**Kick-off: table-mounted SCARA arm**

We will develop a four-axis SCARA robot arm for machine builders, who bolt it into their assembly and packing cells. They need more reach and payload than small arms give, at a price that suits a standard cell. It runs from our existing controller, with 200 V drives and a PL d stop circuit. Volume is 500 a year.

**Work**
- Reach 800 mm, payload 10 kg with gripper, vertical stroke 200 mm.
- Field: 230° round the column, and inward to 350 mm from its axis.
- Empty tool speed 7 m/s across and 1 m/s vertically; 5 N m turning torque at the tool.
- Repeatability ±0.03 mm.

**Fit**
- Table: four M10 on a 160 mm square; two 8 mm dowels 120 mm apart, 6 mm inside the front bolts.
- Grippers clamp on a 25 mm h7 shank and need a 16 mm free passage.
- At the outer arm: 15 signal lines and three 4 mm air lines.
- Base within 270 × 210 mm, sockets included. Headroom 850 mm above the table.
- At most 30 kg, for two people to lift.

**Use**
- Dry halls up to 40 °C, two shifts, IP20, ISO 10218-1.
- The load must not drop when power fails, and must be releasable by hand.
- Running into an end stop at full speed must not tear any line. Stop parts may be renewed afterwards.
- Position is known at switch-on. If that needs a cell, ten minutes must be enough to change it without losing position.
- The lines must be replaceable without opening a joint.

**Money and making**
The arm without controller may cost EUR 3,800 in parts and labour. We are a machining and assembly shop. Tooling may cost EUR 60,000 in all, and fitting may take six hours an arm.

---

## What ±0.03 mm and 10 kg mean at 800 mm

At full reach, 0.03 mm is 0.03/800 = 0.038 mrad, or 8 arc seconds. A planetary gearbox with one arc minute of play would give 0.23 mm. J1 and J2 therefore get strain wave units with built-in crossed roller bearings.

Payload, quill and nuts weigh about 11.8 kg. At 800 mm they take 11.8 × 0.8² = 7.6 kg m² about J1. The arms add about 5.

## Layout choices

| Question | Chosen | Alternative, and why it loses |
|---|---|---|
| Arm lengths | 525 + 275 mm, elbow ±150° | 400 + 400: tool-end inertia about J2 rises from 0.89 to 1.89 kg m². 560 + 240: folds only to 372 mm from the column; 350 is asked |
| Vertical and turning | One hollow ball screw spline with two driven nuts | Separate screw and spline: a second Ø72 nut flange in an arm already filled by three 60 mm motors |
| J4 reduction | Two belts, 24:80 and 16:48 | One 10:1 belt: 160 teeth at 5 mm is Ø255; the arm is 161 mm wide |
| Lines to the outer arm | Conduit over the elbow | Hollow joints: larger reducers and offset motors, and a line change opens the joints |
| Large structures | Sand castings | Outer frame from solid: a 22 kg block. Die casting: three large tools don't fit EUR 60,000 |

The J1 motor hangs in the column, on the joint's axis, which keeps the base short.

## Torque and speed, axis by axis

| Axis | Drive | Gives | Needs |
|---|---|---|---|
| J1 | 750 W, 80:1 | 82 N m rated, 178 peak, set by the reducer; 5,000/80 rpm = 375°/s, used to 360 | About 12.6 kg m² at full reach: 178/12.6 = 14 rad/s² |
| J2 | 400 W, 51:1 | 33 N m rated, 73 peak; 6,500/51 rpm = 765°/s, used to 720 | 0.89 kg m² plus the arm itself |
| J3 | 200 W, 24:36, lead 25 mm | 0.64 × 1.5 × 2π/0.025 × 0.9 ≈ 215 N; 1,120 mm/s | About 11 kg moves: 108 N |
| J4 | 200 W, 10:1 | 0.64 × 10 × 0.9 = 5.76 N m, rated as 5.7 | 5 N m, and 108 × 0.025/2π = 0.43 to keep the load from turning the quill; 8:1 would give 4.6 |

Tool speed is 0.8 × 6.28 + 0.275 × 12.57 = 8.5 m/s. Ratios of 100:1 and 81:1 would give 6.5 and miss the target.

J1 and J2 carry no weight about their axes and have no brake. J3's brake holds 1.27 N m against 108 × 0.025/(2π × 1.5) = 0.29 N m. A button on the outer arm releases both brakes while the controller's 24 V is on. In a power failure that alone would leave the load hanging, so a 24 V battery pack, which isn't in the model yet, is to come with the arm and hang on its charger beside the machine. Its plug takes the place of the controller's in the base's signal socket and feeds only the button: the brakes stay shut until it is pressed, and the drives, cut off from their encoders, can't start. Brakes and lamp draw at most 0.7 A, so even half of the pack's 1.2 Ah lasts 0.6/0.7 h = 51 minutes. How fast the load then sinks is to be tested. Turning J4 alone would screw the quill up or down, so the controller turns J3's motor with it.

All pulley grooves seat the belt's tooth without backlash. End mills don't reach into the 3 mm pitch grooves, so those pulleys are bought.

## Arms that stay parallel and don't twist

With the elbow square, the payload twists the inner arm with 98 × 0.275 = 27 N m. The arm is a cast box with a 5 mm floor from the J1 head to near the elbow. Three Ø44 windows carry the sand core. The tool should sink about 0.14 mm, an estimate still to be tested.

Four ring pads under the outer frame are faced together with the J2 seat. The frame stands on them while the lower nut's seat and the upper carrier's pilot are bored in line. That keeps the quill parallel to J2.

## Running into the stops

Two Ø18 steel posts meet rubber-covered M12 screw heads under the inner arm. Rubber touches at ±128.4° and steel at ±130.7°; the arm reaches the conduit's fitting at about ±133°, 3.6 mm further at the stop. With load the controller keeps J1 and J2 below full speed. By estimate a crash then brings 132 J at J1, and the stop takes about 200 J by bending, 180 of them before the arm touches the fitting. If that limit fails, 12.6 × 6.28²/2 ≈ 248 J arrive, too much for it.

J2 has only the 13 mm gap between the arms. An M10 head in a rubber ring meets a lug there. A loaded crash brings about 76 J against 80 J, so this stop is nearly used up: 3% more speed brings 76 × 1.03² ≈ 81 J, and at full speed it fails like J1's. For release, both stops must take the loaded arm at full speed with reserve, and J1's without crushing its posts' seats in the base. What has to be worked out is a longer path at less force: J1's stop takes its 200 J over about 4 mm at 50 kN, where 248 J need 5 mm before any reserve, and a force that spares the seats needs more. So that the arm doesn't strike the fitting on that path, J1's stop must also act sooner: 230° asks only ±115°. J2's stop must still fit into the gap between the arms. The model doesn't have these stronger stops yet.

## Twelve lines over the elbow

Rubber grips hold the lines at both ends, and the conduit's fittings swivel. The lines twist by at most 257° over 1.05 m, or 245° a metre; the cables are rated for 360°. Two couplers in the base and the push-in air unions let the whole harness come off. The cover carries no line and slides up the conduit.

## Materials and processes at 500 a year

| Pieces | Material | Process and what it asks |
|---|---|---|
| Base, inner arm, outer frame | Aluminium A356 | Sand cast, milled, painted; drafted walls, mostly 6 to 10 mm, openings for cores |
| Cover; guard | ABS V0; ABS | Injection moulded; even walls of about 3 and 2.5 mm, draft to the rim |
| J1 flange, middle shaft, posts, washers, spacers | Steel C45 | Turned, drilled; the shaft's teeth and key seat milled |
| J2 flange, middle housing, nut pulleys | Aluminium 6061-T6 | Turned; holes, slots and 5 mm pitch teeth milled |
| Nut carrier | Aluminium 6061-T6 | Milled; spigot and seat in one set-up |
| Collars, stop sleeve | Stainless steel 303 | Turned |
| Panels, hatch, motor plates, brackets, stop cap, pinion flange | Steel DC01 or S235 | Laser cut, some bent |
| Rails, arm lid, floor plate | Aluminium 5052-H32 | Laser cut, rails bent |
| Grip clamps | Aluminium 6061-T6 | Laser cut from 8 mm plate |
| Buffers | NBR | Cut from sheet or tube |
| Two circuit boards | FR4 | Etched, then populated |

Reducers, servos, ball screw spline, belts, bearings and connectors are bought. The only injection moulds are those for cover and guard.

## Fitting and service

1. Build the J1 drive on its flange and lower it into the base. Fit posts, couplers and inner arm.
2. On the bench, fit the J2 drive, spline nut and J4's belts to the outer frame. Pass the quill through both nuts before the upper one is tightened, then fit J3's motor and belt.
3. Screw the outer arm on from below, through the open underside of the inner arm.
4. Clamp and plug the harness in the outer arm, lower the cover, then clamp and plug the harness in the base and close it.

The battery board sits on a hatch in the rear panel.

## Check against the brief

| Target | Verdict |
|---|---|
| 800 mm, 10 kg, 200 mm | Reach met: 525 + 275 = 800 mm; stroke met: 204 mm between bumpers; payload to be tested |
| 230°, inward to 350 mm | Met: 256°, 318 mm |
| 7 m/s across, 1 m/s vertical | Met empty: 8.5 and 1.12 m/s. With load the controller lowers speed by pose, to spare reducers and J1 bearing |
| 5 N m at the tool | 5.7 N m by motor rating, 5.3 when turning against the screw's pull; under the closed cover probably for part of the cycle only. How long has to be worked out from the motor's heat, then tested |
| ±0.03 mm | To be tested |
| Table and shank | Met: 11 mm holes on a 160 mm square; 8 H7 dowel holes 120 mm apart, 6 mm inside the front bolts; 25 h7 end, bore 18 mm |
| 15 signal, three air lines | Met: a 15-pole socket and three 4 mm unions |
| Base 270 × 210 mm | Met: 237 × 184 mm with sockets |
| 850 mm headroom | Met: crown about 660 mm as drawn; at J1's end the conduit's length limits it to about 770 |
| 30 kg | To be weighed: about 27 kg by estimate, 8% over my own aim of 25 |
| 40 °C, two shifts | To be tested, and the life of reducers and belts to be worked out; J3 and J4 motors are the hot spot, with a finned pad below them |
| IP20 | Met: the widest opening, round the quill in the cover, is 9.8 mm, or about 11 with the cover off centre; the test finger is 12 |
| ISO 10218-1 | To be assessed with the controller |
| Existing controller, 200 V, PL d | All motors are 200 V types; their currents and encoders have still to be matched to its drives, and the stop circuit checked with the arm |
| Load held, hand release | Held: met, 1.27 N m against 0.29. Release: met while the 24 V is on, open in a power failure until the battery pack is designed; how fast the load sinks is to be tested |
| Crash tears no line | Missed with load at full speed: 248 J at J1 against 200. J2's stop has little reserve even at the lowered speed and fails at full speed too, and the guard may be marked; J1's posts may crush their seats in the base. To be tested with the stronger stops |
| Position known at switch-on | Met: absolute encoders, their turn counts kept by a cell |
| Ten-minute cell change | 0.22 F × 0.65 V/0.2 mA = 12 min from a capacitor on the battery board, which isn't drawn; at the usual tolerance of −20% only 9.5, so it must be larger; to be tested |
| Lines replaceable | Met, joints stay closed; J2 to J4 lose their turn counts and are set to zero again |
| EUR 3,800; EUR 60,000; six hours | Not costed: parts and tooling have to be priced and the fitting timed before release. Sand castings, laser-cut sheet, stock drives and bench-built groups serve them |

design.py (build123d, millimetres) builds the pieces and their assembly, and ends with product, the parts list, where each made piece names the folder of its shop programs. Its other words: bodies: what moves as one, the first standing still; joins: how the copies of a body hold; joints: a tree, each at 0 in the pose drawn; stops: copies that meet at the end of a range; couples: gears, screws, belts and cables; cables: drawn only; order: each copy with the way it comes from, and how far; show: about six seconds of the product at work; stands: false if it is held, hung or bolted down; mounted: what a wall, door or bench holds; carries: the load of its use; yearly: how many are made in a year; spec: the ratings, loads, sizes and flows of such a product; drives: what moves each axis; tools: tool points with their payload; unit: two parts of one bought reducer or screw. Part 1 of 4:

FILE: design.py
"""Four-axis SCARA robot: 800 mm reach, 10 kg payload, 200 mm stroke."""
import functools
import math

from build123d import *


UP = (Align.CENTER, Align.CENTER, Align.MIN)
SUB = Mode.SUBTRACT


def ring(radius, count, start=0, centre=(0, 0)):
    """Points evenly spaced on a circle."""
    return spokes(radius, [start + 360 * k / count for k in range(count)], centre)


def spokes(radius, angles, centre=(0, 0)):
    return [(centre[0] + radius * math.cos(math.radians(a)), centre[1] + radius * math.sin(math.radians(a))) for a in angles]


def both_sides(*points):
    return [(x, side * y) for x, y in points for side in (1, -1)]


def belt_centres(pitch, teeth, large, small):
    """Distance of two pulleys at which a belt of so many teeth is taut."""
    r1, r2 = large * pitch / math.tau, small * pitch / math.tau
    c = pitch * teeth / 3
    for _ in range(20):
        a = math.asin((r1 - r2) / c)
        c = (pitch * teeth - r1 * (math.pi + 2 * a) - r2 * (math.pi - 2 * a)) / (2 * math.cos(a))
    return c


# ---- Axes
INNER_L, OUTER_L = 525, 275  # J1 to J2, J2 to quill
J1_POSE, J2_POSE = -98, 98
J1_RANGE, J2_RANGE, J4_RANGE = 128, 150, 360
STROKE, OVERRUN, LEAD = 200, 2, 25
TRAVEL = STROKE + 2 * OVERRUN  # from bumper to bumper; the controller uses the stroke
INNER_Z, OUTER_Z = 195, 278  # undersides of the two arms above the table

# ---- Screws and fits
PITCH = {3: 0.5, 4: 0.7, 5: 0.8, 10: 1.5, 12: 1.75}
CLEAR = {3: 3.4, 4: 4.5, 5: 5.5}
COUNTERBORE, TIGHT_COUNTERBORE = {4: 8, 5: 9.5}, 7.5  # the tight one for M4
THREAD_L, SHORT_THREAD = {4: 10, 5: 10, 12: 28}, 8  # of blind holes
HEAD = {3: (5.5, 3), 4: (7, 4), 5: (8.5, 5), 10: (16, 10), 12: (18, 12)}  # ISO 4762
BUTTON = {3: (5.7, 1.65), 4: (7.6, 2.2)}  # ISO 7380
SUNK_HEAD, COUNTERSINK = 6.72, 6.8  # ISO 10642 M3
BOLT_HEAD = (7, 2.8)  # ISO 4017 M4
SOCKET = {3: 2.5, 4: 3, 5: 4, 10: 8, 12: 10}
NUT = {3: (5.5, 2.4), 4: (7, 3.2)}  # ISO 4032
WASHER_T, LOCK_WASHER_T = 0.8, 0.9  # ISO 7089 and DIN 127, M4
TAG_W, TAG_T, TAG_TUBE, TAG_REACH = 8, 1.6, 4.2, 14  # ring terminal M4
CLINCH, CLINCH_SHANK = {3: (6.3, 1.5, 4.2), 4: (7.9, 2, 5.4)}, 0.9  # self-clinching nuts: body, its height, hole
PLAY = 0.04  # off a pilot's diameter
EDGE = 0.5  # lead-in chamfer
SEAL_CORD, SEAL_W, SEAL_DEPTH = 1.5, 2.1, 1.15  # O-rings and their grooves

# ---- Base: origin on J1 at the table, the connectors look to +x
BASE_R, BASE_BACK, BASE_H = 66.5, 143, 178
BASE_WALL, BACK_WALL, DECK_T = 6, 8, 8
COLLAR_R, COLLAR_Z, COLLAR_SLOPE, COLLAR_BLEND = 70.5, 158, 6, 8
FOOT_FRONT, FOOT_HALF, FOOT_T, FOOT_CORNER, FOOT_BLEND = -68, 92, 12, 7, 4
FOOT_CROWN = 1.7  # draft of the foot's top
RAIL_W, RAIL_H = 28, 1.5  # it stands on two rails, which run under the bolts
FOOT_HOLES, FOOT_HOLE_D = both_sides((-52, 80), (108, 80)), 11  # M10 on a 160 square
FOOT_SEAT_R, FOOT_SEAT_Z = 11, 10.5
DOWELS, DOWEL_D = both_sides((-46, 60)), 8  # H7
BASE_BORE, BASE_SEAT_Z = 110, 160
FLOOR_R, FLOOR_BACK, FLOOR_Z, FLOOR_CORNER = 61, 136, 5.5, 12  # recess of the floor plate
LEDGE_R, LEDGE_BACK, LEDGE_Z = 48, 122, 14
FLOOR_SCREWS = both_sides((0, 54.5), (112, 54.5))
REAR_WINDOW, REAR_Z = (92, 132), 93
REAR_SCREWS = [(y, z) for y in (-53, 53) for z in (-64, 0, 64)]
BASE_CONDUIT_X = 112
TOP_PLATE, TOP_PLATE_X, TOP_PLATE_CORNER, TOP_WINDOW = (54, 98), 113.5, 6, (44, 64)
TOP_SCREWS = both_sides((108, 42), (131, 42))
STOP_POSTS, POST_D, POST_H = both_sides((77, 47)), 18, 14
POST_SHANK, POST_BOSS, POST_BOSS_Z = 22, 34, 139  # the post stands in a bored seat, so that its stud takes no shear
POST_THREAD, POST_STUD, POST_RELIEF, POST_SOCKET = 12, 15, (9.4, 3), (6, 5)
PANEL_T, LID_T = 2, 1.5  # sheet
REAR_PANEL, REAR_T = (118, 146), 3
BASE_EARTH = (127.5, 0)  # on the ledge
ROUND_PLUGS, ROUND_PLUG_D = [(-22, -42), (22, -42)], 25  # M25 x 1.5
REAR_DSUB, REAR_UNIONS, EARTH_SCREW = (26, -8), [(-3 - 17 * k, -8) for k in range(3)], (0, -57)
HATCH_Z, HATCH, HATCH_WINDOW, HATCH_SCREWS = 36, (94, 54), (72, 46), [(-41, 0), (41, 0)]
BATTERY_BOARD, BATTERY_SCREWS = (68, 42), [(-29, 16), (29, 16), (-29, -16), (29, -16)]
HOLDER_PEGS = [(-23.25, 6), (23.25, -6)]  # of an AA cell's holder
BOARD_T, STANDOFF_D, STANDOFF_L = 1.6, 4.2, 8
BASE_GRIP_Z, SHELF_Z, SHELF_HALF, SHELF_FRONT, SHELF_STEP = 147, 76, 45, 111, (103, -12)  # the bracket of cable grip and couplers
SHELF_SCREWS, SHELF_NECK, SHELF_LUG = both_sides((114, 40)), 27, (10, 24, 34)  # z, y; half width; the cast lugs: thick, high, from y
POWER_COUPLER_AT, POWER_COUPLER, POWER_SCREWS = (96, -29), (22, 14), both_sides((0, 11.5))  # 3 x 5 poles at 4.2
SIGNAL_COUPLER_AT, SIGNAL_SHELL, SIGNAL_CUTOUT, SIGNAL_SCREWS = (92, 17), (42.4, 10.7), (44.3, 13), both_sides((0, 23.5))  # D-sub 44, shell B
COUPLER_TOP, COUPLER_UNDER = 20, 10  # where their cables leave, from the shelf

# ---- Motors: origin on the flange face
MOTOR_80 = dict(side=80, corner=53, ear=8, spigot=70, circle=45, screw=5, shaft=19, reach=35)
MOTOR_60 = dict(side=60, corner=40, ear=6, spigot=50, circle=35, screw=4, shaft=14, reach=30)
J1_MOTOR = dict(MOTOR_80, length=112, sockets=88, key=(6, 20))
J2_MOTOR = dict(MOTOR_60, length=96, sockets=72, key=(5, 16))
BRAKED_MOTOR = dict(MOTOR_60, length=100, sockets=62, key=None)  # J3 and J4
SPIGOT_H, ENCODER_L, SHAFT_FLAT = 3, 20, 0.5
SPIGOT_RECESS = SPIGOT_H + SEAL_DEPTH  # an O-ring lies under the spigot
MOTOR_SOCKET, SOCKET_Y = (12, 10, 22), 5.5

# ---- Strain wave units: origin on the circular spline's face
J1_GEAR = dict(ratio=80, od=110, length=42, ring=24, spline=88, flex=63, outer=51, inner=40, screw=4, seals=(67, 88), hub=(-10, 18), washer=18)
J2_GEAR = dict(ratio=50, od=90, length=34, ring=19, spline=70, flex=50, outer=42, inner=31, screw=3, seals=(53, 64), hub=(23, 41), washer=23)
GEAR_SCREWS, GEAR_START, GEAR_THREAD = 12, 15, 12
WAVE_HUB, WAVE_WASHER_D, WAVE_WASHER_T = 40, 34, 3
WAVE_SCREWS = ring(13, 3, 60)

# ---- J1 flange: origin on the base's top
J1_FLANGE_D, J1_FLANGE_H = 142, 14
J1_PILOT_H, J1_PILOT_PLAY, J1_RECESS, J1_FLANGE_BORE = 5, 0.12, 2, 64
J1_FLANGE_SCREWS, J1_FLANGE_SEAT = ring(61, 8, 22.5), 8
J1_SPLINE_SCREWS, J1_SPLINE_SEAT = ring(J1_GEAR["inner"], GEAR_SCREWS), 2
J1_MOTOR_SCREWS = ring(J1_MOTOR["circle"], 4, 45)
J1_GEAR_Z = BASE_H + J1_FLANGE_H - J1_RECESS

# ---- Inner arm: origin on J1 at its underside, J2 lies on +x
ARM_R1, ARM_R2, ARM_H, ARM_DRAFT, ARM_EDGE = 63.8, 51, 70, 2.3, 2.5
ARM_RISE, ARM_RISE_FROM = 8, 100  # the underside climbs toward J2
ARM_WALL, ARM_TOP, ARM_RIB = 6, 7, 6
ARM_BOX, ARM_FLOOR = (59, 458), (14, 19)  # from the J1 head to the rib a cast floor closes the arm against twisting
ARM_WINDOWS, ARM_WINDOW_D = [(x, 0) for x in (188, 296, 404)], 44  # they carry the sand core and let it out
ARM_LID_X, ARM_LID_Z, ARM_BOSS_D, ARM_BOSS_H = 122, 12, 11, 16
ARM_LID_SCREWS = both_sides(*[(x, 26) for x in (134, 242, 350, ARM_BOX[1])])
ARM_SEAT_Z, ARM_CAVITY_D = J1_GEAR_Z + J1_GEAR["length"] - INNER_Z, 80
ARM_SCREWS, ARM_SCREW_SEAT = ring(J1_GEAR["outer"], GEAR_SCREWS, GEAR_START), 60
# The stops of J1 and J2 bear about 50 and 35 kN. After a blow at speed their screws, rubber and posts are renewed.
ARM_STOPS, ARM_STOP_M, ARM_STOP_BLOCK = spokes(90, (-6.5, 6.5)), 12, (103, 48, 38)  # the block runs out from the head: to x, wide, high
BUFFER_W, BUFFER_BORE = 25, 17  # one buffer of 90 Shore A, stretched over both heads
ELBOW_PAD_Z, ELBOW_SEAT_Z, GREASE_D, GREASE_Z = 52, 64, 46, 60
ELBOW_SCREWS = ring(J2_GEAR["inner"], GEAR_SCREWS, 0, (INNER_L, 0))
ELBOW_STOP, ELBOW_STOP_M = (INNER_L - 57, 0), 10
ELBOW_STOP_BOSS, ELBOW_STOP_Z = 24, 48
STOP_RING_D, STOP_RING_BORE = 22, 15  # 90 Shore A, stretched over the screw's head
ZERO_MARK, MARK_W, MARK_H = (0.2 - ARM_R1, 0), 2, 5
FLANGE_MARK, ELBOW_MARK, MARK_DEPTH = (63, 72), (INNER_L - 84, INNER_L - 71), 0.5  # lines that the notches of the two arms meet at zero

# ---- Belts HTD 3M and 5M
# line: pitch line above the tips; tooth: radius and height; groove, tip: radii of the pulley's groove; face: length of the grooves
# A groove is as deep as the belt's tooth is high, so that the tooth seats in its round bottom without backlash. No end mill reaches into a 3M groove: those pulleys are bought.
BELT_3 = dict(pitch=3, width=9, line=0.38, back=0.8, tooth=(0.87, 1.21), groove=0.88, tip=0.2, depth=1.21, face=10)
BELT_5 = dict(pitch=5, width=15, line=0.57, back=1.2, tooth=(1.49, 2.06), groove=1.51, tip=0.45, depth=2.06, face=15)
FLANK = 6  # angle of the flanks of teeth and grooves
LIFT_BELT = dict(BELT_5, width=9, face=10, teeth=108, large=36, small=24, z=123)
FIRST_BELT = dict(BELT_3, teeth=120, large=80, small=24, z=40.5)
SECOND_BELT = dict(BELT_5, teeth=73, large=48, small=16, z=-2)
PULLEY_FLANGE, BELT_ROOM, TAKE_UP = 1.5, 0.5, 2
PINION_FACE, PINION_FLANGE, PINION_HUB, PINION_HUB_L = 10.3, 1.2, 28, 7.5  # of the bought pulleys on the motors


def span(belt):
    return belt_centres(belt["pitch"], belt["teeth"], belt["large"], belt["small"])


def tips(belt, wheel):
    """Diameter over a pulley's teeth."""
    return round(belt[wheel] * belt["pitch"] / math.pi - 2 * belt["line"], 2)


# ---- Outer arm: origin on J2 at the frame's underside, the quill lies on +x
QUILL = (OUTER_L, 0)
REAR_X, REAR_R, NOSE_X, NOSE_R, FLANK_R = -7, 62, 292, 52, 600  # outline at the frame's top
FRAME_H, FRAME_DRAFT = 72, 2.3
FRAME_WALL, FRAME_FLOOR, FRONT_FLOOR, FRONT_FLOOR_X = 6, 7, 14, 146
MOTOR_Y = 32
IDLER = (OUTER_L - span(SECOND_BELT), 0)
J4_AT = (IDLER[0] - math.sqrt(span(FIRST_BELT) ** 2 - MOTOR_Y ** 2), MOTOR_Y)
J3_AT = (OUTER_L - math.sqrt(span(LIFT_BELT) ** 2 - MOTOR_Y ** 2), -MOTOR_Y)
J2_GEAR_Z = INNER_Z + ELBOW_SEAT_Z - OUTER_Z
J2_SEAT_Z = J2_GEAR_Z + J2_GEAR["length"]
J2_BOSS_D, J2_BOSS_Z, J2_BORE = 100, 26, 60
J2_RING_SCREWS = ring(J2_GEAR["outer"], GEAR_SCREWS, GEAR_START)
J2_FLANGE_D, J2_FLANGE_T, J2_PILOT_H, J2_FLANGE_SCREWS = 86, 8, 7, spokes(38, (25, 155, 205, 335))
J2_FLANGE_BORE, PILOT_SEAL_Z = 44, -3.5
MOTOR_SCREWS = ring(MOTOR_60["circle"], 4, 45)
J3_POST_Z, J4_POST_Z, FRAME_POST_D = 109, 56, 13
PLATE_SLOTS = [(42, -5), (42, 24), (-43, 21)]  # from the motor, y outward
MOTOR_X = 83
J4_POSTS = [(MOTOR_X + x, MOTOR_Y + y) for x, y in PLATE_SLOTS]
J3_POSTS = [(x, -y) for x, y in J4_POSTS]
TUNNEL_R1, TUNNEL_R2, TUNNEL_Z = 19.5, 43, 8  # room of the lower belt
IDLER_PAD_D, IDLER_PAD_Z, IDLER_HOLE = 64, 16, 38
IDLER_SCREWS = spokes(25, (25, 155, 205, 335))
NUT_BOSS_D, NUT_BOSS_Z = 76, 25
CARRIER_SCREWS, CARRIER_Z, CARRIER_T, CARRIER_D, CARRIER_LOBE = spokes(47, (0, 130, 230)), 73, 12, 84, 15
CARRIER_PILOT, CARRIER_PILOT_H = 82, 3  # bored into the three posts in one set-up with the spline nut's seat
COVER_SCREWS = both_sides((224, 57), (-14, 52))
BRACKET_SCREWS, CHEEK_SCREWS = both_sides((-51, 10)), both_sides((6, 51))
FRAME_EARTHS, FRAME_EARTH_Z, EARTH_BOSS_D = both_sides((-33, 42)), 60, 11
FRAME_MARK = (REAR_X - REAR_R - FRAME_DRAFT + 0.2, 0)  # zero of J2
FIXTURE_HOLES, FIXTURE_HOLE_D = both_sides((72, 56), (198, 50)), 6.6  # hold the casting on the mill, then vent it
DATUM_D, DATUM_BORE, DATUM_H = 22, 12, 1  # ring pads round them, faced with the J2 seat; the frame stands on them when the quill's seats are bored
GUARD_SCREWS = both_sides((OUTER_L, 50.5))
FIN_X, FIN_HALF, FIN_H, FIN_NOSE = (64, 112), 35, 7, 16
FIN_PITCH, FIN_GAP, FIN_COUNT = 5, 3, 9
LUG_X, LUG_HALF, LUG_H = 47, 17.2, 11  # meets the J2 stop

# ---- Quill and nuts
QUILL_D, QUILL_BORE, QUILL_Z, QUILL_L = 25, 18, -131, 483
TOOL_END, TOOL_FLAT, TOOL_DIMPLE = 28, (6, 16, 1), 4  # plain end 25 h7; flat: from, to, depth
TRACK_R, TRACK_DEPTH, SPLINE_R, SPLINE_ANGLES = 2, 1, 1.3, (25, 65, 205, 245)
COLLAR_D, COLLAR_H, COLLAR_SLIT, COLLAR_SCREW_X = 40, 12, 1, 16.5
TOP_COLLAR_H = 14
COLLAR_SCREW = dict(m=4, seat=4, counterbore=TIGHT_COUNTERBORE)
TOP_COLLAR_SCREW = dict(m=3, seat=2.5, counterbore=7)  # its head lies inside the collar, which runs in the turret
RING_RECESS, RING_ROOM, RING_GROOVE = 3, 35, 23.9  # for a circlip DIN 471 25 x 1.2 in the top collar
BUMPER_D, BUMPER_BORE, BUMPER_T = 36, 24, 3  # stretched over the quill
NUT_D, NUT_RING_D, NUT_RING_H, NUT_FLANGE_D, NUT_FLANGE_T = 43.5, 56, 17, 72, 6
NUT_SCREWS, PULLEY_SCREWS = ring(32, 6, 30), ring(17.75, 6)
SPLINE_NUT, SCREW_NUT = (-34, 33), (-22, 33)  # ends, from the flange's seat
SLEEVE_D, SLEEVE_Z = 42, -88
SLEEVE_BORE, SLEEVE_END, SLEEVE_ROOM = 29, 8, 35  # the bore in the end that takes the bumper, its length, and the bore above it
SLEEVE_FLANGE_D, SLEEVE_FLANGE_T, SLEEVE_SCREWS = 64, 4, ring(27, 4, 45)
PULLEY_BORE, PULLEY_WEB, HEAD_ROOM_D, HEAD_ROOM_H = 26, 4, 45.5, 6
CAP_D, CAP_T, CAP_SCREWS, LIFT_BORE = 60, 3, ring(22, 3, 30), 30  # the stop face on the lift pulley

# ---- Middle shaft of J4
BEARING_BORE, BEARING_D, BEARING_W = 12, 28, 8  # 6001
BEARING_Z, SPACER_H, SPACER_D, SPACER_EDGE = 10, 4, 16, 0.3
SHOULDER_BORE, SPACER_WEB_BORE, SPACER_RELIEF = 24.5, 16.2, 1  # the outer spacer bears on the outer rings only, and its web centres the inner one
CLIP_Z, CLIP_T, CLIP_GROOVE, CLIP_GROOVE_W = BEARING_Z + 2 * BEARING_W + SPACER_H, 1.2, 29.4, 1.3  # DIN 472
HOUSING_D, HOUSING_FLANGE_D, HOUSING_FLANGE_T, JACK_THREAD, JACK_L = 34, 64, 10, 13, 35
DISC_D, DISC_T, DISC_SEAT = 29, 2, 18  # the pinion's lower flange
BEARING_SEAT = BEARING_D - 0.02  # N7
WHEEL_Z, WHEEL_HOLE, WHEEL_KEY, WHEEL_HUB, WHEEL_HUB_L = CLIP_Z + SPACER_H, 12, (4, 16), 24, 8
WHEEL_WASHER_D, WHEEL_WASHER_T, WHEEL_THREAD = 22, 4, 13  # a class 12.9 screw clamps the wheel with 5.5 kN: friction holds 8 N m, twice the peak

# ---- Motor plates and bracket
PLATE_T, PLATE_HALF, PLATE_FRONT = 4, 31, 51
TAB_X, TAB_W, TAB_DROP, TENSION_Z = -60, 12, 24, -16
BRACKET_T, BRACKET_X, BRACKET_FOOT, BRACKET_HALF, FORK_GAP = 3, -39, -58, 18, 15
CHEEK_Y, CHEEK_Z, CHEEK_TOP_X, CHEEK_FOOT_W = 34.5, (84, 195), -22, 12  # the bracket's folded sides
BRAKE_BOARD, BRAKE_BOARD_Z, BRAKE_BOARD_SCREWS = (36, 54), 179, [(-12, 22), (12, -22)]
RAIL_T, RAIL_DROP, RAIL_Z, RAIL_TIP = 2, 6, 180, 8  # the user panel's rails: top edge under the roof, lower edge, depth at the tip
RAIL_SCREWS, RAIL_EDGE, RAIL_TAB_Y = [(-27, 186), (-27, 158)], 7, 17  # to the bracket's sides: x, z; metal round a nut; inner edge of the tabs
TIE_X, TIE_W, TIE_T, TIE_BUNDLE, TIE_SLOT, TIE_HEAD = (6, 52), 3.6, 1.2, 5, (4.6, 2.2), (6.2, 4.6, 6.4)
LIFT_COUPLER = dict(at=(-43, -4), thread=12, flats=14, nut=4, plug=15)  # J3's power and brake, in its motor plate
ENCODER_COUPLER = dict(at=(-39, 11), thread=8, flats=11, nut=3, plug=10)
LIFT_LOBE, COUPLER_THREAD_L = [(-53, -15), (-53, 1), (-44, 18), (-PLATE_HALF, 18)], 11  # of that plate
OUTLET_Z, OUTLET_R, OUTLET_TURN = 20.5, 13, 160  # of their angled plugs

# ---- Cable grips: origin on the conduit's axis, under the clamp
GRIP_D, GRIP_BORE, GRIP_T, GRIP_LIP, GRIP_LIP_D, GRIP_KEY = 30, 28, 8, 2, 33, 4  # the rubber is squeezed from 30 to 28, and keyed toward the holder
CLAMP_HALF, CLAMP_R, CLAMP_EAR, CLAMP_SCREW_Y = 24, 19, 6, 19
HOLDER_HALF, HOLDER_SCREW_Y, ARM_GRIP_Z = 16, 10, 152
LAY_D = {"air 2": 4, "air 1": 4, "user": 5, "J3 encoder": 5, "J3 power": 5.5, "brake": 4, "J4 power": 5.5, "J4 encoder": 5, "air 3": 4, "J2 encoder": 5, "earth": 3, "J2 power": 5.5}
LAY = dict(zip(LAY_D, ring(10.5, 9) + spokes(3.6, (70, 180, 290))))
LAY_CLOSE = 0.85  # in the conduit the lines lie closer

# ---- Cover, user panel and guard
COVER_INSET, COVER_DRAFT, COVER_TOP, COVER_EDGE = 3.5, 2.6, 206, 8
COVER_WALL, GUARD_WALL = 3, 2.5
PEAK_X, SLOPE = 90, 17.8
CHIN_X, CHIN_SLOPE = 322, 42  # the facet over the nose
FRONT_ROOF = [(350, 19, 0.75), (PEAK_X, 40, 1.3)]  # x, half width of the ridge, fall of the shoulder
FRONT_RIDGE = [(350, 35, 1.9), (PEAK_X, 39, 1.9)]  # a steeper band grows out of the shoulder toward the nose, with a crease at its foot
REAR_ROOF = [(PEAK_X, 40, 1.3), (48, 37.5, 1.35), (10, 36, 1.45), (-30, 42, 1.45), (-72, 62, 1.45)]
TURRET_D, TURRET_Z, TURRET_H, TURRET_FOOT = 50, 169, 16, (37.5, 120)
GROOVE_R, GROOVE_CORNER = 7, 4
CONDUIT_X, CONDUIT_D, CONDUIT_THREAD, FITTING_BORE, ELBOW_ANGLE = -4, 34.5, 32, 26, 45  # NW 29, M32 x 1.5
FITTING_BASE, ELBOW_RISE, ELBOW_NECK, ELBOW_CUFF = 15, 8, 13, 25
FITTING_D, FITTING_H, FITTING_FLATS, FITTING_HEX_H = 40, 38, 41, 15
SWIVEL_RIM, SWIVEL_NECK, SWIVEL_Z, SWIVEL_PLAY = 34, 31, (4, 8), 0.1  # the collar on which each fitting turns
KNEE_BAND_R, KNEE_BAND_W, KNEE_BAND_DROP = 24, 20, 7
CONDUIT_ROOM_R = 21.5  # for the lock nut
CONDUIT_PLATE, CONDUIT_PLATE_X, CONDUIT_PLATE_T, WINDOW_GAP = (54, 56), -6, 4, 1  # flush in the cover
CONDUIT_SCREWS = both_sides((-26, 23), (15, 23))
USER_BACK, USER_SLOPE_L, USER_HALF = 22, 84, CHEEK_Y - BRACKET_T / 2
USER_SCREWS, USER_FRONT_SCREWS = both_sides((44, 24)), both_sides((40, 24), (76, 24))
BUTTON_AT, BUTTON_THREAD = (36, 0), 16
USER_UNIONS, UNION_THREAD = [(68, -17), (68, 0), (68, 17)], 12
USER_DSUB, DSUB_SHELL, DSUB_CUTOUT, DSUB_SCREWS = 19, (28.6, 10.7), (30.5, 13), [(-16.65, 0), (16.65, 0)]  # D-sub 15, IEC 60807-3, front mounted
USER_EARTH = (81, -8.5)  # a flush clinch stud
GUARD_R, GUARD_TAIL_R, GUARD_STEP, GUARD_H, GUARD_RAMP = 46.5, 22, 16, 32, (-103, -46)
GUARD_LIP_R, GUARD_LIP_H, GUARD_BOSS_R, GUARD_BOSS_H, GUARD_BORE = 33, 3, 29.5, 16, 44
GUARD_RIM, GUARD_RIM_H, GUARD_BLEND, GUARD_PAD_W, GUARD_PAD_H = 1.5, 3, 40, 10, 22
EAR_R, EAR_T = 6, 6


# ======== Features
def level(z):
    return Plane.XY.offset(z)


def holes(points, d, low, high, mode=SUB):
    """Upright round holes, or with Mode.ADD pins, between two heights."""
    with Locations(*[(x, y, min(low, high)) for x, y in points]):
        Cylinder(d / 2, abs(high - low), align=UP, mode=mode)


def drilled_depth(m, thread):
    return thread + 3 * PITCH[m]


def tapped(points, m, face, thread):
    """Blind tapped holes from a face; a negative thread length runs down."""
    holes(points, m, face, face + thread)
    holes(points, m - PITCH[m], face, face + math.copysign(drilled_depth(m, abs(thread)), thread))


def bosses(points, d, top, root, draft=1.5, mode=Mode.ADD):
    """Cast bosses of diameter d at their free end, growing to the root."""
    grown = d / 2 + abs(top - root) * math.tan(math.radians(draft))
    with Locations(*[(x, y, min(top, root)) for x, y in points]):
        Cone(*((grown, d / 2) if top > root else (d / 2, grown)), abs(top - root), align=UP, mode=mode)


def lead_in(at, d, face, way):
    """Chamfers the mouth of a bore that runs up (1) or down (-1) from a face."""
    bosses([at], d - 2 * EDGE, face + way * 2 * EDGE, face, 45, mode=SUB)


def countersinks(points, face, way):
    """For M3 screws that run up (1) or down (-1) from a face."""
    bosses(points, CLEAR[3], face + way * (COUNTERSINK - CLEAR[3]) / 2, face, 45, mode=SUB)


def zero_line(ends, face):
    """An engraved line along x."""
    with BuildSketch(level(face)) as line:
        SlotCenterPoint((sum(ends) / 2, 0), (ends[0], 0), MARK_W)
    return line.sketch


def hexagon(flats, low, high, mode=Mode.ADD):
    with Locations((0, 0, low)):
        add(Solid.extrude(Face(Wire.make_polygon(ring(flats / math.sqrt(3), 6))), (0, 0, high - low)), mode=mode)


def d_sub(size):
    with BuildSketch() as outline:
        Trapezoid(*size, 80)
        fillet(outline.vertices(), 2)
    return outline.sketch


def radial(angle, radius, z):
    """A place on a hub, its z pointing outward."""
    return Location((0, 0, z), (0, 0, angle)) * Location((radius, 0, 0), (0, 90, 0))


def half_section(outside, inside=(), edge=EDGE):
    """Corners (r, z) of a turned piece from its steps (d, from, to), each outer corner chamfered."""
    corners = [(d / 2, z) for d, *ends in outside for z in ends]
    corners += [(d / 2, z) for d, *ends in inside for z in ends][::-1] or [(0, outside[-1][2]), (0, outside[0][1])]
    points = []
    for a, b, c in zip(corners[-1:] + corners, corners, corners[1:] + corners[:1]):
        a, b, c = Vector(a), Vector(b), Vector(c)
        cut = min(edge, (a - b).length / 3, (c - b).length / 3)
        sharp = b.X > 0 and (b - a).cross(c - b).Z > 0
        points += [b + (p - b).normalized() * cut for p in (a, c)] if sharp else [b]
    return [(p.X, p.Y) for p in points]


def turned(outside, inside=(), edge=EDGE):
    with BuildSketch(Plane.XZ) as section:
        Polygon(*half_section(outside, inside, edge), align=None)
    return section.sketch


def stadium(r1, r2, length, z=0, start=0):
    """Two circles on the x axis and the tangents between them."""
    s = (r1 - r2) / length
    c = math.sqrt(1 - s * s)
    a, b = (start + r1 * s, r1 * c), (start + length + r2 * s, r2 * c)
    with BuildSketch(level(z)) as outline:
        with BuildLine():
            Line(b, a)
            ThreePointArc(a, (start - r1, 0), (a[0], -a[1]))
            Line((a[0], -a[1]), (b[0], -b[1]))
            ThreePointArc((b[0], -b[1]), (start + length + r2, 0), b)
        make_face()
    return outline.sketch


def d_shape(radius, back, corner, z=0):
    with BuildSketch(level(z)) as outline:
        Circle(radius)
        Rectangle(back, 2 * radius, align=(Align.MIN, Align.CENTER))
        fillet(outline.vertices().group_by(Axis.X)[-1], corner)
    return outline.sketch


def bent_strip(points, thickness, plane=Plane.XZ):
    """Side view of a strip along its middle line, bent to an inside radius of its thickness."""
    with BuildSketch(plane) as section:
        with BuildLine():
            FilletPolyline(*points, radius=1.5 * thickness)
        trace(line_width=thickness)
    return section.sketch


def groove_edge(belt, wheel):
    """A pulley's groove on +x, from tip to tip: a round bottom, two straight flanks and two rounded tips."""
    outside, bottom, tip = tips(belt, wheel) / 2, belt["groove"], belt["tip"]
    along, across = Vector(1, 0).rotate(Axis.Z, FLANK), Vector(0, 1).rotate(Axis.Z, FLANK)
    root = Vector(outside - belt["depth"], 0)
    low = root + Vector(bottom, 0) + across * bottom
    start = low + across * tip
    flank = math.sqrt(start.dot(along) ** 2 + (outside + 0.02 - tip) ** 2 - start.length ** 2) - start.dot(along)
    high, centre = low + along * flank, start + along * flank
    crest = centre + centre.normalized() * tip
    with BuildLine() as edge:
        RadiusArc(crest, high, tip)
        Line(high, low)
        TangentArc(low, root, tangent=-along)
        mirror(about=Plane.XZ)
    return edge.wire()


def tooth_gaps(belt, wheel, z):
    with BuildSketch() as gap:
        with BuildLine():
            add(groove_edge(belt, wheel))
            right, *_, left = edges().vertices().sort_by(Axis.Y)
            Polyline(left, Vector(left) + (1, 0), Vector(right) + (1, 0), right)
        make_face()
    with BuildSketch(level(z)) as gaps:
        with PolarLocations(0, belt[wheel]):
            add(gap.sketch)
    return gaps.sketch


def tooth_face(belt, wheel):
    """The grooves start at the flange, which lies below the belt on a large pulley and above it on a small one."""
    reach = belt["width"] / 2 + BELT_ROOM
    low = belt["z"] - reach if wheel == "large" else belt["z"] + reach - belt["face"]
    return low, low + belt["face"]


def keyway(shaft, width, z):
    """A hub's keyway to DIN 6885, on +x."""
    with BuildSketch(level(z)) as slot:
        Rectangle(keyway_top(shaft, width), width, align=(Align.MIN, Align.CENTER))
    return slot.sketch


def keyway_top(shaft, width):
    return shaft / 2 + {4: 1.8, 5: 2.3, 6: 2.8}[width]


def key_floor(shaft, width):
    return shaft / 2 - {4: 2.5, 5: 3, 6: 3.5}[width]


def key_seat(shaft, key, middle):
    """A shaft's keyway to DIN 6885, on +x."""
    with BuildSketch(Plane.YZ.offset(key_floor(shaft, key[0]))) as slot:
        with Locations((0, middle)):
            SlotOverall(key[1], key[0], rotation=90)
    return slot.sketch


# ======== Base
REAR = Plane((BASE_BACK, 0, REAR_Z), x_dir=(0, 1, 0), z_dir=(1, 0, 0))
GRIP_BACK = CONDUIT_X - BRACKET_X - BRACKET_T / 2  # from a grip's axis to its bracket
SHELF_BACK = Plane((BASE_CONDUIT_X - GRIP_BACK - PANEL_T, 0, 0), x_dir=(0, 0, 1), z_dir=(1, 0, 0))


def foot_outline():
    with BuildSketch() as outline:
        with Locations(((FOOT_FRONT + BASE_BACK) / 2, 0)):
            RectangleRounded(BASE_BACK - FOOT_FRONT, 2 * FOOT_HALF, FOOT_CORNER)
    return outline.sketch


def foot_section(stock=0):
    with BuildSketch(Plane.YZ.offset(FOOT_FRONT - 10)) as section:
        half = FOOT_HALF + stock
        Polygon((-half, 0), (half, 0), (half, FOOT_T), (0, FOOT_T + FOOT_CROWN), (-half, FOOT_T), align=None)
    return section.sketch


def foot_seats():
    """Level seats for the four bolts, open to the sides."""
    with BuildSketch(level(FOOT_SEAT_Z)) as seats:
        with Locations(*[(x, y + math.copysign(10, y)) for x, y in FOOT_HOLES]):
            SlotCenterToCenter(20, 2 * FOOT_SEAT_R, rotation=90)
    return seats.sketch


@functools.cache
def base_column():
    with BuildPart() as column:
        with BuildSketch(Plane.YZ) as half:
            toe = BASE_R + FOOT_BLEND + 0.5
            Polygon((0, 2), (toe, 2), (toe, FOOT_T), (BASE_R, FOOT_T), (BASE_R, BASE_H), (0, BASE_H), align=None)
            fillet([v for v in half.vertices() if abs(v.X - BASE_R) < 0.01 and v.Y < 20], FOOT_BLEND)
            fillet([v for v in half.vertices() if v.X > 1 and v.Y > 20], 2)
        revolve(axis=Axis.Z, revolution_arc=180)
        with BuildSketch(Plane.YZ):
            add(half.sketch_local)
            mirror(about=Plane.YZ)
        extrude(amount=BASE_BACK)
        with BuildSketch(level(FOOT_T + FOOT_BLEND + 1)):  # rounded rear corners
            with Locations((BASE_BACK, 0)):
                Rectangle(10, 3 * BASE_R)
            add(d_shape(BASE_R, BASE_BACK, 4), mode=SUB)
        extrude(amount=BASE_H, mode=SUB)
        with BuildSketch(Plane.XZ) as collar:
            Polygon((0, COLLAR_Z - COLLAR_SLOPE), (BASE_R - 0.5, COLLAR_Z - COLLAR_SLOPE), (COLLAR_R, COLLAR_Z), (COLLAR_R, BASE_H), (0, BASE_H), align=None)
            fillet(collar.vertices().group_by(Axis.Y)[1], COLLAR_BLEND)
        revolve(axis=Axis.Z)
    return column.part


@functools.cache
def base_room():
    """What the sand core leaves hollow."""
    with BuildPart() as room:
        extrude(d_shape(BASE_R - BASE_WALL, BASE_BACK - BACK_WALL, 4, LEDGE_Z), BASE_H - DECK_T - LEDGE_Z, dir=(0, 0, 1))
        fillet(room.edges().group_by(Axis.Z)[0] + room.edges().group_by(Axis.Z)[-1], 3)
        holes([(0, 0)], 2 * COLLAR_R - 4, BASE_SEAT_Z, BASE_H)
        with BuildSketch(level(POST_BOSS_Z)):  # bosses of the stop posts, tied to deck and walls
            with Locations(*[(x, y + math.copysign(10, y)) for x, y in STOP_POSTS]):
                SlotCenterToCenter(20, POST_BOSS, rotation=90)
        extrude(amount=BASE_H - POST_BOSS_Z, mode=SUB)
        thick, high, inner = SHELF_LUG
        with BuildSketch(SHELF_BACK):  # lugs of the coupler bracket
            with Locations(*both_sides((SHELF_SCREWS[0][0], inner + 20))):
                RectangleRounded(high, 40, 4)
        extrude(amount=-thick, mode=SUB)
    return room.part


def base_openings(past=0):
    """Floor opening, rear window and conduit window, running so far past the outside."""
    with BuildPart() as openings:
        extrude(d_shape(LEDGE_R, LEDGE_BACK, 10, -past), LEDGE_Z + past + 1, dir=(0, 0, 1))
        with BuildSketch(REAR.offset(past)):
            RectangleRounded(*REAR_WINDOW, 8)
        extrude(amount=-BACK_WALL - past - 1)
        with BuildSketch(level(BASE_H + past)):
            with Locations((BASE_CONDUIT_X, 0)):
                RectangleRounded(*TOP_WINDOW, 8)
        extrude(amount=-DECK_T - past - 1)
    return openings.part


def make_base():
    with BuildPart() as base:
        extrude(foot_section(), BASE_BACK - FOOT_FRONT + 20, dir=(1, 0, 0))
        add(base_column())
        extrude(foot_seats(), 5, mode=SUB)
        with BuildSketch():
            Rectangle(400, 400)
            add(foot_outline(), mode=SUB)
        extrude(amount=FOOT_T + FOOT_BLEND + 1, mode=SUB)
        add(base_room(), mode=SUB)
        add(base_openings(1), mode=SUB)
        Box(400, 2 * (FOOT_HALF - RAIL_W), RAIL_H, align=UP, mode=SUB)
        extrude(d_shape(FLOOR_R, FLOOR_BACK, FLOOR_CORNER), FLOOR_Z, dir=(0, 0, 1), mode=SUB)
        with BuildSketch(level(BASE_H)):
            with Locations((TOP_PLATE_X, 0)):
                RectangleRounded(*TOP_PLATE, TOP_PLATE_CORNER)
        extrude(amount=-PANEL_T, mode=SUB)
        holes([(0, 0)], BASE_BORE, BASE_SEAT_Z - 1, BASE_H)
        lead_in((0, 0), BASE_BORE, BASE_H, -1)
        holes(FOOT_HOLES, FOOT_HOLE_D, 0, 20)
        holes(DOWELS, DOWEL_D, 0, 20)
        holes([*FLOOR_SCREWS, BASE_EARTH], 4, 0, LEDGE_Z + 1)
        holes(TOP_SCREWS[:2], 4, BASE_H - DECK_T - 1, BASE_H)
        holes(TOP_SCREWS[2:], 4, BASE_H - DECK_T - 3, BASE_H)
        holes(STOP_POSTS, POST_D, BASE_H - POST_SHANK, BASE_H)
        holes(STOP_POSTS, POST_THREAD, POST_BOSS_Z, BASE_H)
        tapped(J1_FLANGE_SCREWS, 5, BASE_H, -THREAD_L[5])
        with Locations(REAR):
            holes(REAR_SCREWS, 4, -BACK_WALL - 1, 0)
        with Locations(SHELF_BACK):
            holes(SHELF_SCREWS, 4, -SHELF_LUG[0], 0)
    return base.part


def make_floor_plate():
    with BuildPart() as plate:
        extrude(d_shape(FLOOR_R - 0.5, FLOOR_BACK - 0.5, FLOOR_CORNER), LID_T, dir=(0, 0, 1))
        holes(FLOOR_SCREWS, CLEAR[4], 0, LID_T)
    return plate.part


def make_top_plate():
    with BuildPart() as plate:
        with BuildSketch():
            with Locations((TOP_PLATE_X, 0)):
                RectangleRounded(TOP_PLATE[0] - 0.6, TOP_PLATE[1] - 0.6, TOP_PLATE_CORNER)
        extrude(amount=PANEL_T)
        holes([(BASE_CONDUIT_X, 0)], CONDUIT_THREAD + 0.4, 0, PANEL_T)
        holes(TOP_SCREWS, CLEAR[4], 0, PANEL_T)
    return plate.part


def shifted(points, by):
    return [(x + by[0], y + by[1]) for x, y in points]


REAR_TAPS = shifted(DSUB_SCREWS, REAR_DSUB) + shifted(HATCH_SCREWS, (0, HATCH_Z))


def make_rear_panel():
    with BuildPart() as panel:
        with BuildSketch():
            RectangleRounded(*REAR_PANEL, 5)
            with Locations((0, HATCH_Z)):
                RectangleRounded(*HATCH_WINDOW, 2, mode=SUB)
            with Locations(REAR_DSUB):
                add(d_sub(DSUB_CUTOUT), mode=SUB)
        extrude(amount=REAR_T)
        holes([*REAR_SCREWS, EARTH_SCREW], CLEAR[4], 0, REAR_T)
        holes(ROUND_PLUGS, ROUND_PLUG_D + 0.4, 0, REAR_T)
        holes(REAR_UNIONS, UNION_THREAD + 0.4, 0, REAR_T)
        holes(REAR_TAPS, 3, 0, REAR_T)
    return panel.part


def make_battery_hatch():
    with BuildPart() as hatch:
        with BuildSketch():
            RectangleRounded(*HATCH, 4)
        extrude(amount=LID_T)
        holes(HATCH_SCREWS, CLEAR[3], 0, LID_T)
        holes(BATTERY_SCREWS, STANDOFF_D, 0, LID_T)
    return hatch.part


def bare_board(size, screws, pegs=()):
    with BuildPart() as board:
        with BuildSketch():
            Rectangle(*size)
        extrude(amount=BOARD_T)
        holes(screws, 3.2, 0, BOARD_T)
        for peg in pegs:
            holes([peg], 2.6, 0, BOARD_T)
    return board.part


def make_battery_board():
    return bare_board(BATTERY_BOARD, BATTERY_SCREWS, HOLDER_PEGS)


STOP_POST = [(POST_THREAD, -POST_SHANK - POST_STUD, -POST_SHANK), (POST_D - PLAY, -POST_SHANK, POST_H)], []
POST_HOLE = POST_SOCKET[1] + 2  # room for the chips of the socket


def make_stop_post():
    with BuildPart() as post:
        revolve(turned(*STOP_POST), Axis.Z)
        with BuildSketch(level(-POST_SHANK)):
            Circle(POST_THREAD / 2)
            Circle(POST_RELIEF[0] / 2, mode=SUB)
        extrude(amount=-POST_RELIEF[1], mode=SUB)
        holes([(0, 0)], POST_SOCKET[0], POST_H - POST_HOLE, POST_H)
        hexagon(POST_SOCKET[0], POST_H - POST_SOCKET[1], POST_H, SUB)
    return post.part


def make_stop_buffer():
    x, y = ARM_STOPS[1]
    with BuildPart() as buffer:
        with BuildSketch():
            SlotCenterPoint((x, 0), (x, y), BUFFER_W)
            SlotCenterPoint((x, 0), (x, y), BUFFER_BORE, mode=SUB)
        extrude(amount=HEAD[ARM_STOP_M][1])
    return buffer.part


def make_stop_ring():
    with BuildPart() as buffer:
        Cylinder(STOP_RING_D / 2, HEAD[ELBOW_STOP_M][1], align=UP)
        Hole(STOP_RING_BORE / 2)
    return buffer.part


SHELF_HOLDER_SCREWS = both_sides((BASE_GRIP_Z + GRIP_T / 2, HOLDER_SCREW_Y))
COUPLER_SCREWS = shifted(POWER_SCREWS, POWER_COUPLER_AT) + shifted(SIGNAL_SCREWS, SIGNAL_COUPLER_AT)


def make_coupler_bracket():
    """It carries the base's cable grip, and on its shelf the two couplers."""
    x, z, top = SHELF_BACK.origin.X + PANEL_T / 2, SHELF_Z - PANEL_T / 2, BASE_GRIP_Z + GRIP_T + GRIP_LIP
    with BuildPart() as bracket:
        extrude(bent_strip([(x, top), (x, z), (SHELF_FRONT, z)], PANEL_T), SHELF_HALF, both=True)
        with BuildSketch(SHELF_BACK):  # a neck between the posts' bosses
            with Locations(*both_sides((SHELF_SCREWS[0][0] + SHELF_LUG[1] / 2 + 30, SHELF_NECK + 30))):
                RectangleRounded(60, 60, 8)
        extrude(amount=PANEL_T, mode=SUB)
        with BuildSketch(level(SHELF_Z)):
            with Locations(SHELF_STEP):  # the air tubes pass here
                RectangleRounded(40, 80, 4, align=(Align.MIN, Align.MIN))
            with Locations(POWER_COUPLER_AT):
                Rectangle(POWER_COUPLER[0] + 0.4, POWER_COUPLER[1] + 0.4)
            with Locations(SIGNAL_COUPLER_AT):
                add(d_sub(SIGNAL_CUTOUT), rotation=90)
        extrude(amount=-PANEL_T, mode=SUB)
        holes(COUPLER_SCREWS, 3.2, SHELF_Z - PANEL_T, SHELF_Z)
        with Locations(SHELF_BACK):
            holes(SHELF_SCREWS + SHELF_HOLDER_SCREWS, CLEAR[4], 0, PANEL_T)
    return bracket.part


CLAMP_FACE = Plane((0, 0, GRIP_T / 2), x_dir=(0, 1, 0), z_dir=(1, 0, 0))
HOLDER_BACK = Plane((-GRIP_BACK, 0, GRIP_T / 2), x_dir=(0, 1, 0), z_dir=(-1, 0, 0))
CLAMP_SCREWS, HOLDER_SCREWS = [[(-y, 0), (y, 0)] for y in (CLAMP_SCREW_Y, HOLDER_SCREW_Y)]


def holder_outline():
    with BuildSketch() as outline:
        side = [(0, CLAMP_HALF), (-GRIP_BORE / 2, CLAMP_HALF), (-GRIP_BACK, HOLDER_HALF)]
        Polygon(*side, *[(x, -y) for x, y in side[::-1]], align=None)
        Circle(GRIP_BORE / 2, mode=SUB)
        RectangleRounded(GRIP_LIP_D, GRIP_KEY, 1, mode=SUB)
    return outline.sketch


def make_grip_holder():
    """The fixed half of a cable grip's clamp, with the notch for the rubber's key."""
    with BuildPart() as holder:
        extrude(holder_outline(), GRIP_T, dir=(0, 0, 1))
        with Locations(CLAMP_FACE):
            tapped(CLAMP_SCREWS, 3, 0, -SHORT_THREAD)
        with Locations(HOLDER_BACK):
            tapped(HOLDER_SCREWS, 4, 0, -THREAD_L[4])
    return holder.part


def cap_outline():
    with BuildSketch() as outline:
        Rectangle(CLAMP_EAR, 2 * CLAMP_HALF, align=(Align.MIN, Align.CENTER))
        side = [(CLAMP_EAR, CLAMP_SCREW_Y - 3.5), (GRIP_BORE / 2, CLAMP_SCREW_Y - 3.5), (CLAMP_R, GRIP_BORE / 4)]
        Polygon(*[(x, -y) for x, y in side], *side[::-1], align=None)
        Circle(GRIP_BORE / 2, mode=SUB)
    return outline.sketch


def make_grip_cap():
    """Screwed home against the holder, it squeezes the rubber on every line."""
    with BuildPart() as cap:
        extrude(cap_outline(), GRIP_T, dir=(0, 0, 1))
        with Locations(CLAMP_FACE):
            holes(CLAMP_SCREWS, CLEAR[3], 0, CLAMP_EAR)
    return cap.part


# ======== J1 and J2
J1_SPIGOT_FLOOR, J2_SPIGOT_FLOOR = SPIGOT_RECESS - J1_PILOT_H, J2_FLANGE_T - SPIGOT_RECESS
J1_FLANGE = ([(BASE_BORE - J1_PILOT_PLAY, -J1_PILOT_H, 0), (J1_FLANGE_D, 0, J1_FLANGE_H)],
             [(J1_MOTOR["spigot"], -J1_PILOT_H, J1_SPIGOT_FLOOR), (J1_FLANGE_BORE, J1_SPIGOT_FLOOR, J1_FLANGE_H - J1_RECESS), (J1_GEAR["spline"], J1_FLANGE_H - J1_RECESS, J1_FLANGE_H)])
J2_FLANGE = ([(J2_BORE - PLAY, -J2_PILOT_H, 0), (J2_FLANGE_D, 0, J2_FLANGE_T)],
             [(J2_FLANGE_BORE, -J2_PILOT_H, J2_SPIGOT_FLOOR), (J2_MOTOR["spigot"], J2_SPIGOT_FLOOR, J2_FLANGE_T)])
PILOT_GROOVE = J2_BORE - 2 * SEAL_DEPTH, PILOT_SEAL_Z - SEAL_W / 2, PILOT_SEAL_Z + SEAL_W / 2
J1_SPIGOT_SEAL, J2_SPIGOT_SEAL, PILOT_SEAL = [round(bore - 2 * SEAL_CORD) for bore in (J1_MOTOR["spigot"], J2_MOTOR["spigot"], J2_BORE)]
WAVE_WASHER = [(WAVE_WASHER_D, 0, WAVE_WASHER_T)], [(CLEAR[4], 0, WAVE_WASHER_T)]


def make_j1_flange():
    with BuildPart() as flange:
        revolve(turned(*J1_FLANGE), Axis.Z)
        holes(J1_FLANGE_SCREWS, CLEAR[5], -1, J1_FLANGE_H)
        holes(J1_FLANGE_SCREWS, COUNTERBORE[5], J1_FLANGE_SEAT, J1_FLANGE_H)
        holes(J1_SPLINE_SCREWS, CLEAR[4], -J1_PILOT_H, J1_FLANGE_H)
        holes(J1_SPLINE_SCREWS, TIGHT_COUNTERBORE, -J1_PILOT_H, J1_SPLINE_SEAT)
        tapped(J1_MOTOR_SCREWS, 5, -J1_PILOT_H, THREAD_L[5])
        extrude(zero_line(FLANGE_MARK, J1_FLANGE_H), -MARK_DEPTH, mode=SUB)
    return flange.part


def make_j2_flange():
    with BuildPart() as flange:
        revolve(turned(*J2_FLANGE), Axis.Z)
        with BuildSketch(level(PILOT_GROOVE[1])):
            Circle(J2_BORE / 2)
            Circle(PILOT_GROOVE[0] / 2, mode=SUB)
        extrude(amount=SEAL_W, mode=SUB)
        holes(J2_FLANGE_SCREWS, CLEAR[4], 0, J2_FLANGE_T)
        holes(MOTOR_SCREWS, 4, 0, J2_FLANGE_T)
    return flange.part


def make_wave_washer():
    with BuildPart() as washer:
        revolve(turned(*WAVE_WASHER), Axis.Z)
        holes(WAVE_SCREWS, CLEAR[3], 0, WAVE_WASHER_T)
    return washer.part


def seal_groove(bore, z):
    with BuildSketch(level(z)) as groove:
        Circle((bore + SEAL_CORD + SEAL_W) / 2)
        Circle((bore + SEAL_CORD - SEAL_W) / 2, mode=SUB)
    return groove.sketch

def make_circular_spline(gear):
    """The rigid ring, which is also the inner race of the crossed roller bearing."""
    top = gear["length"] - 3.1
    with BuildPart() as spline:
        revolve(turned([(gear["spline"] - PLAY, 0, top)], [(gear["flex"] + 0.2, 0, top)]), Axis.Z)
        holes(ring(gear["inner"], GEAR_SCREWS), gear["screw"], 0, GEAR_THREAD)
        extrude(seal_groove(gear["seals"][0], 0), SEAL_DEPTH, mode=SUB)
    return spline.part


def make_flexspline(gear, hole):
    """The hat with the outer race; its holes are tapped or plain."""
    top, low, tube = gear["length"], gear["length"] - gear["ring"], gear["flex"]
    with BuildPart() as hat:
        revolve(turned([(gear["od"] - PLAY, low, top)], [(gear["spline"] + 0.04, low, top - 3), (tube - 1.6, top - 3, top)]), Axis.Z)
        with BuildSketch(level(2)):
            Circle(tube / 2)
            Circle(tube / 2 - 0.8, mode=SUB)
        extrude(amount=top - 4)
        holes(ring(gear["outer"], GEAR_SCREWS, GEAR_START), hole, low, top)
        extrude(seal_groove(gear["seals"][1], top), -SEAL_DEPTH, mode=SUB)
    return hat.part


def make_wave_generator(gear, motor):
    (low, high), bore, cam = gear["hub"], motor["shaft"], gear["flex"] - 1.8
    with BuildPart() as wave:
        if low < 0:
            revolve(turned([(WAVE_HUB, low, 2), (cam, 2, 14), (WAVE_HUB, 14, high)], [(bore, low, high)]), Axis.Z)
        else:
            revolve(turned([(cam, 2, 14), (WAVE_HUB, 14, high)], [(WAVE_WASHER_D + 2, 2, low), (bore, low, high)]), Axis.Z)
        extrude(keyway(bore, motor["key"][0], low), high - low, mode=SUB)
        holes(WAVE_SCREWS, 3, gear["washer"] - 9, gear["washer"] + 9)
    return wave.part


def make_motor_case(motor):
    side, length = motor["side"], motor["length"]
    with BuildPart() as case:
        with BuildSketch():
            Rectangle(side, side)
            Circle(motor["corner"], mode=Mode.INTERSECT)
        extrude(amount=-motor["ear"])
        with BuildSketch():
            RegularPolygon(side / 2, 8, major_radius=False, rotation=22.5)
        extrude(amount=ENCODER_L - length)
        revolve(turned([(side - 4, -length, ENCODER_L - length + 1)], edge=2), Axis.Z)
        revolve(turned([(motor["spigot"] - PLAY, -1, SPIGOT_H)]), Axis.Z)
        with Locations(*[(side / 2 + MOTOR_SOCKET[0] / 2 - 1.5, y, -motor["sockets"]) for y in (SOCKET_Y, -SOCKET_Y)]):
            Box(MOTOR_SOCKET[0] + 3, *MOTOR_SOCKET[1:])
        holes(ring(motor["circle"], 4, 45), CLEAR[motor["screw"]], -motor["ear"], 0)
        holes([(0, 0)], motor["shaft"] + 0.06, 6 - length, SPIGOT_H)
        holes([(0, 0)], side / 2 + 0.6, ENCODER_L + 7.9 - length, -11.9)
    return case.part


def key_z(motor):
    return motor["reach"] - 1.5 - motor["key"][1] / 2


def make_motor_rotor(motor):
    shaft, length, reach = motor["shaft"] - 0.01, motor["length"], motor["reach"]
    with BuildPart() as rotor:
        core = ENCODER_L + 8 - length
        revolve(turned([(shaft, 7 - length, core), (motor["side"] / 2, core, -12), (shaft, -12, reach)]), Axis.Z)
        if motor["key"]:
            extrude(key_seat(motor["shaft"], motor["key"], key_z(motor)), 10, mode=SUB)
            holes([(0, 0)], 4, reach - 11, reach)
        else:
            with Locations((0, 0, 6)), PolarLocations(motor["shaft"] / 2 - SHAFT_FLAT, 2, angular_range=180):
                Box(2, shaft, reach, align=(Align.MIN, Align.CENTER, Align.MIN), mode=SUB)
    return rotor.part


def make_key(shaft, key):
    """DIN 6885 A, lying in its shaft."""
    with BuildPart() as bar:
        extrude(key_seat(shaft, key, 0), key[0])
    return bar.part


def make_o_ring(bore):
    with BuildPart() as seal:
        Torus((bore + SEAL_CORD) / 2, SEAL_CORD / 2)
    return seal.part


# ======== Inner arm
def arm_outline(inset, z):
    return stadium(ARM_R1 - inset, ARM_R2 - inset, INNER_L, z)


def arm_bay(x0, x1, inset, z):
    """The arm's outline between two cross walls, with round corners."""
    with BuildSketch(level(z)) as bay:
        add(arm_outline(inset, 0))
        with Locations((x0, 0)):
            Rectangle(x1 - x0, 200, align=(Align.MIN, Align.CENTER), mode=Mode.INTERSECT)
        fillet([v for v in bay.vertices() if min(abs(v.X - x0), abs(v.X - x1)) < 0.01], 9)
    return bay.sketch


@functools.cache
def arm_body():
    with BuildPart() as body:
        loft([arm_outline(0.2, 0), arm_outline(0, ARM_RISE), arm_outline(ARM_DRAFT, ARM_H)], ruled=True)
        fillet(body.edges().group_by(Axis.Z)[-1], ARM_EDGE)
        with BuildSketch(Plane.XZ):
            Polygon((ARM_RISE_FROM, 0), (ARM_RISE_FROM, -1), (600, -1), (600, ARM_RISE - 0.2), align=None)
        extrude(amount=80, both=True, mode=SUB)
    return body.part


def arm_room(ends, low, high, radius):
    """A drafted room between two cross walls and two heights, rounded at both."""
    sections = [arm_bay(ends[0] + ARM_RIB / 2 + lean, ends[1] - ARM_RIB / 2 - lean, ARM_WALL + lean, z) for z in (low, high) for lean in [ARM_DRAFT * (z - ARM_RISE) / (ARM_H - ARM_RISE)]]
    with BuildPart() as room:
        loft(sections, ruled=True)
        fillet(room.edges().group_by(Axis.Z)[0] + room.edges().group_by(Axis.Z)[-1], radius)
    return room.part


@functools.cache
def arm_casting():
    """The arm with its floor, rib and bosses, before any cut."""
    ceiling = ARM_H - ARM_TOP
    with BuildPart() as rooms:
        add(arm_room(ARM_BOX, ARM_FLOOR[1], ceiling, 4))
        add(arm_room(ARM_BOX, -5, ARM_FLOOR[0], 2))
        add(arm_room((ARM_BOX[1], 2 * INNER_L), -5, ELBOW_PAD_Z, 4))
        holes(ARM_WINDOWS, ARM_WINDOW_D, *ARM_FLOOR, Mode.ADD)
        loft([arm_bay(ARM_LID_X - 2 + 0.4 * k, 2 * INNER_L, ARM_WALL - 0.9 + 0.4 * k, z) for k, z in enumerate((-2, ARM_LID_Z))], ruled=True)
        bosses(ARM_LID_SCREWS[:-2], ARM_BOSS_D, ARM_LID_Z, ARM_LID_Z + ARM_BOSS_H, mode=SUB)
        bosses(ARM_LID_SCREWS[-2:], ARM_BOSS_D, ARM_LID_Z, ARM_H, mode=SUB)
        reach, wide, high = ARM_STOP_BLOCK
        with BuildSketch(level(-6)):
            RectangleRounded(reach, wide, 13, align=(Align.MIN, Align.CENTER))
        extrude(amount=high + 6, mode=SUB)
        bosses([ELBOW_STOP], ELBOW_STOP_BOSS, ELBOW_STOP_Z, ARM_H, mode=SUB)
    with BuildPart() as arm:
        add(arm_body())
        add(rooms.part, mode=SUB)
        bosses([(0, 0)], ARM_CAVITY_D, ceiling, -1, mode=SUB)
    return arm.part


def make_inner_arm():
    elbow = [(INNER_L, 0)]
    with BuildPart() as arm:
        add(arm_casting())
        holes([(0, 0)], J1_GEAR["od"], 0, ARM_SEAT_Z)
        holes(ARM_SCREWS, CLEAR[4], ARM_SEAT_Z, ARM_H)
        holes(ARM_SCREWS, COUNTERBORE[4], ARM_SCREW_SEAT, ARM_H)
        holes(elbow, J2_GEAR["spline"], ELBOW_SEAT_Z, ARM_H)
        holes(elbow, GREASE_D, GREASE_Z, ARM_H)
        holes(ELBOW_SCREWS, CLEAR[3], ELBOW_PAD_Z - 1, ARM_H)
        lead_in((0, 0), J1_GEAR["od"], 0, 1)
        lead_in(*elbow, J2_GEAR["spline"], ARM_H, -1)
        tapped(ARM_STOPS, ARM_STOP_M, 0, THREAD_L[ARM_STOP_M])
        holes([ELBOW_STOP], ELBOW_STOP_M, ELBOW_STOP_Z, ARM_H)
        tapped(ARM_LID_SCREWS, 4, ARM_LID_Z, THREAD_L[4])
        holes([ZERO_MARK], MARK_W, 0, MARK_H)
        extrude(zero_line(ELBOW_MARK, ARM_H), -MARK_DEPTH, mode=SUB)
    return arm.part


def make_arm_lid():
    with BuildPart() as lid:
        extrude(arm_bay(ARM_LID_X, 2 * INNER_L, ARM_WALL + 0.5, 0), LID_T, dir=(0, 0, 1))
        holes(ARM_LID_SCREWS, CLEAR[4], 0, LID_T)
    return lid.part


# ======== Outer arm
def frame_outline(inset, z=0):
    """Rear arc, nose arc and the two long flanks that touch both."""
    a, b, length = FLANK_R - REAR_R, FLANK_R - NOSE_R, NOSE_X - REAR_X
    along = (a * a - b * b + length * length) / (2 * length)
    centre, radius = Vector(REAR_X + along, -math.sqrt(a * a - along * along)), FLANK_R - inset
    rear, nose = [centre + (Vector(x, 0) - centre).normalized() * radius for x in (REAR_X, NOSE_X)]
    flank = [(p.X, p.Y) for p in (rear, centre + Vector(0, radius), nose)]
    other = [(x, -y) for x, y in flank[::-1]]
    with BuildSketch(level(z)) as outline:
        with BuildLine():
            ThreePointArc(*flank)
            ThreePointArc(flank[2], (NOSE_X + NOSE_R - inset, 0), other[0])
            ThreePointArc(*other)
            ThreePointArc(other[2], (REAR_X - REAR_R + inset, 0), flank[0])
        make_face()
    return outline.sketch
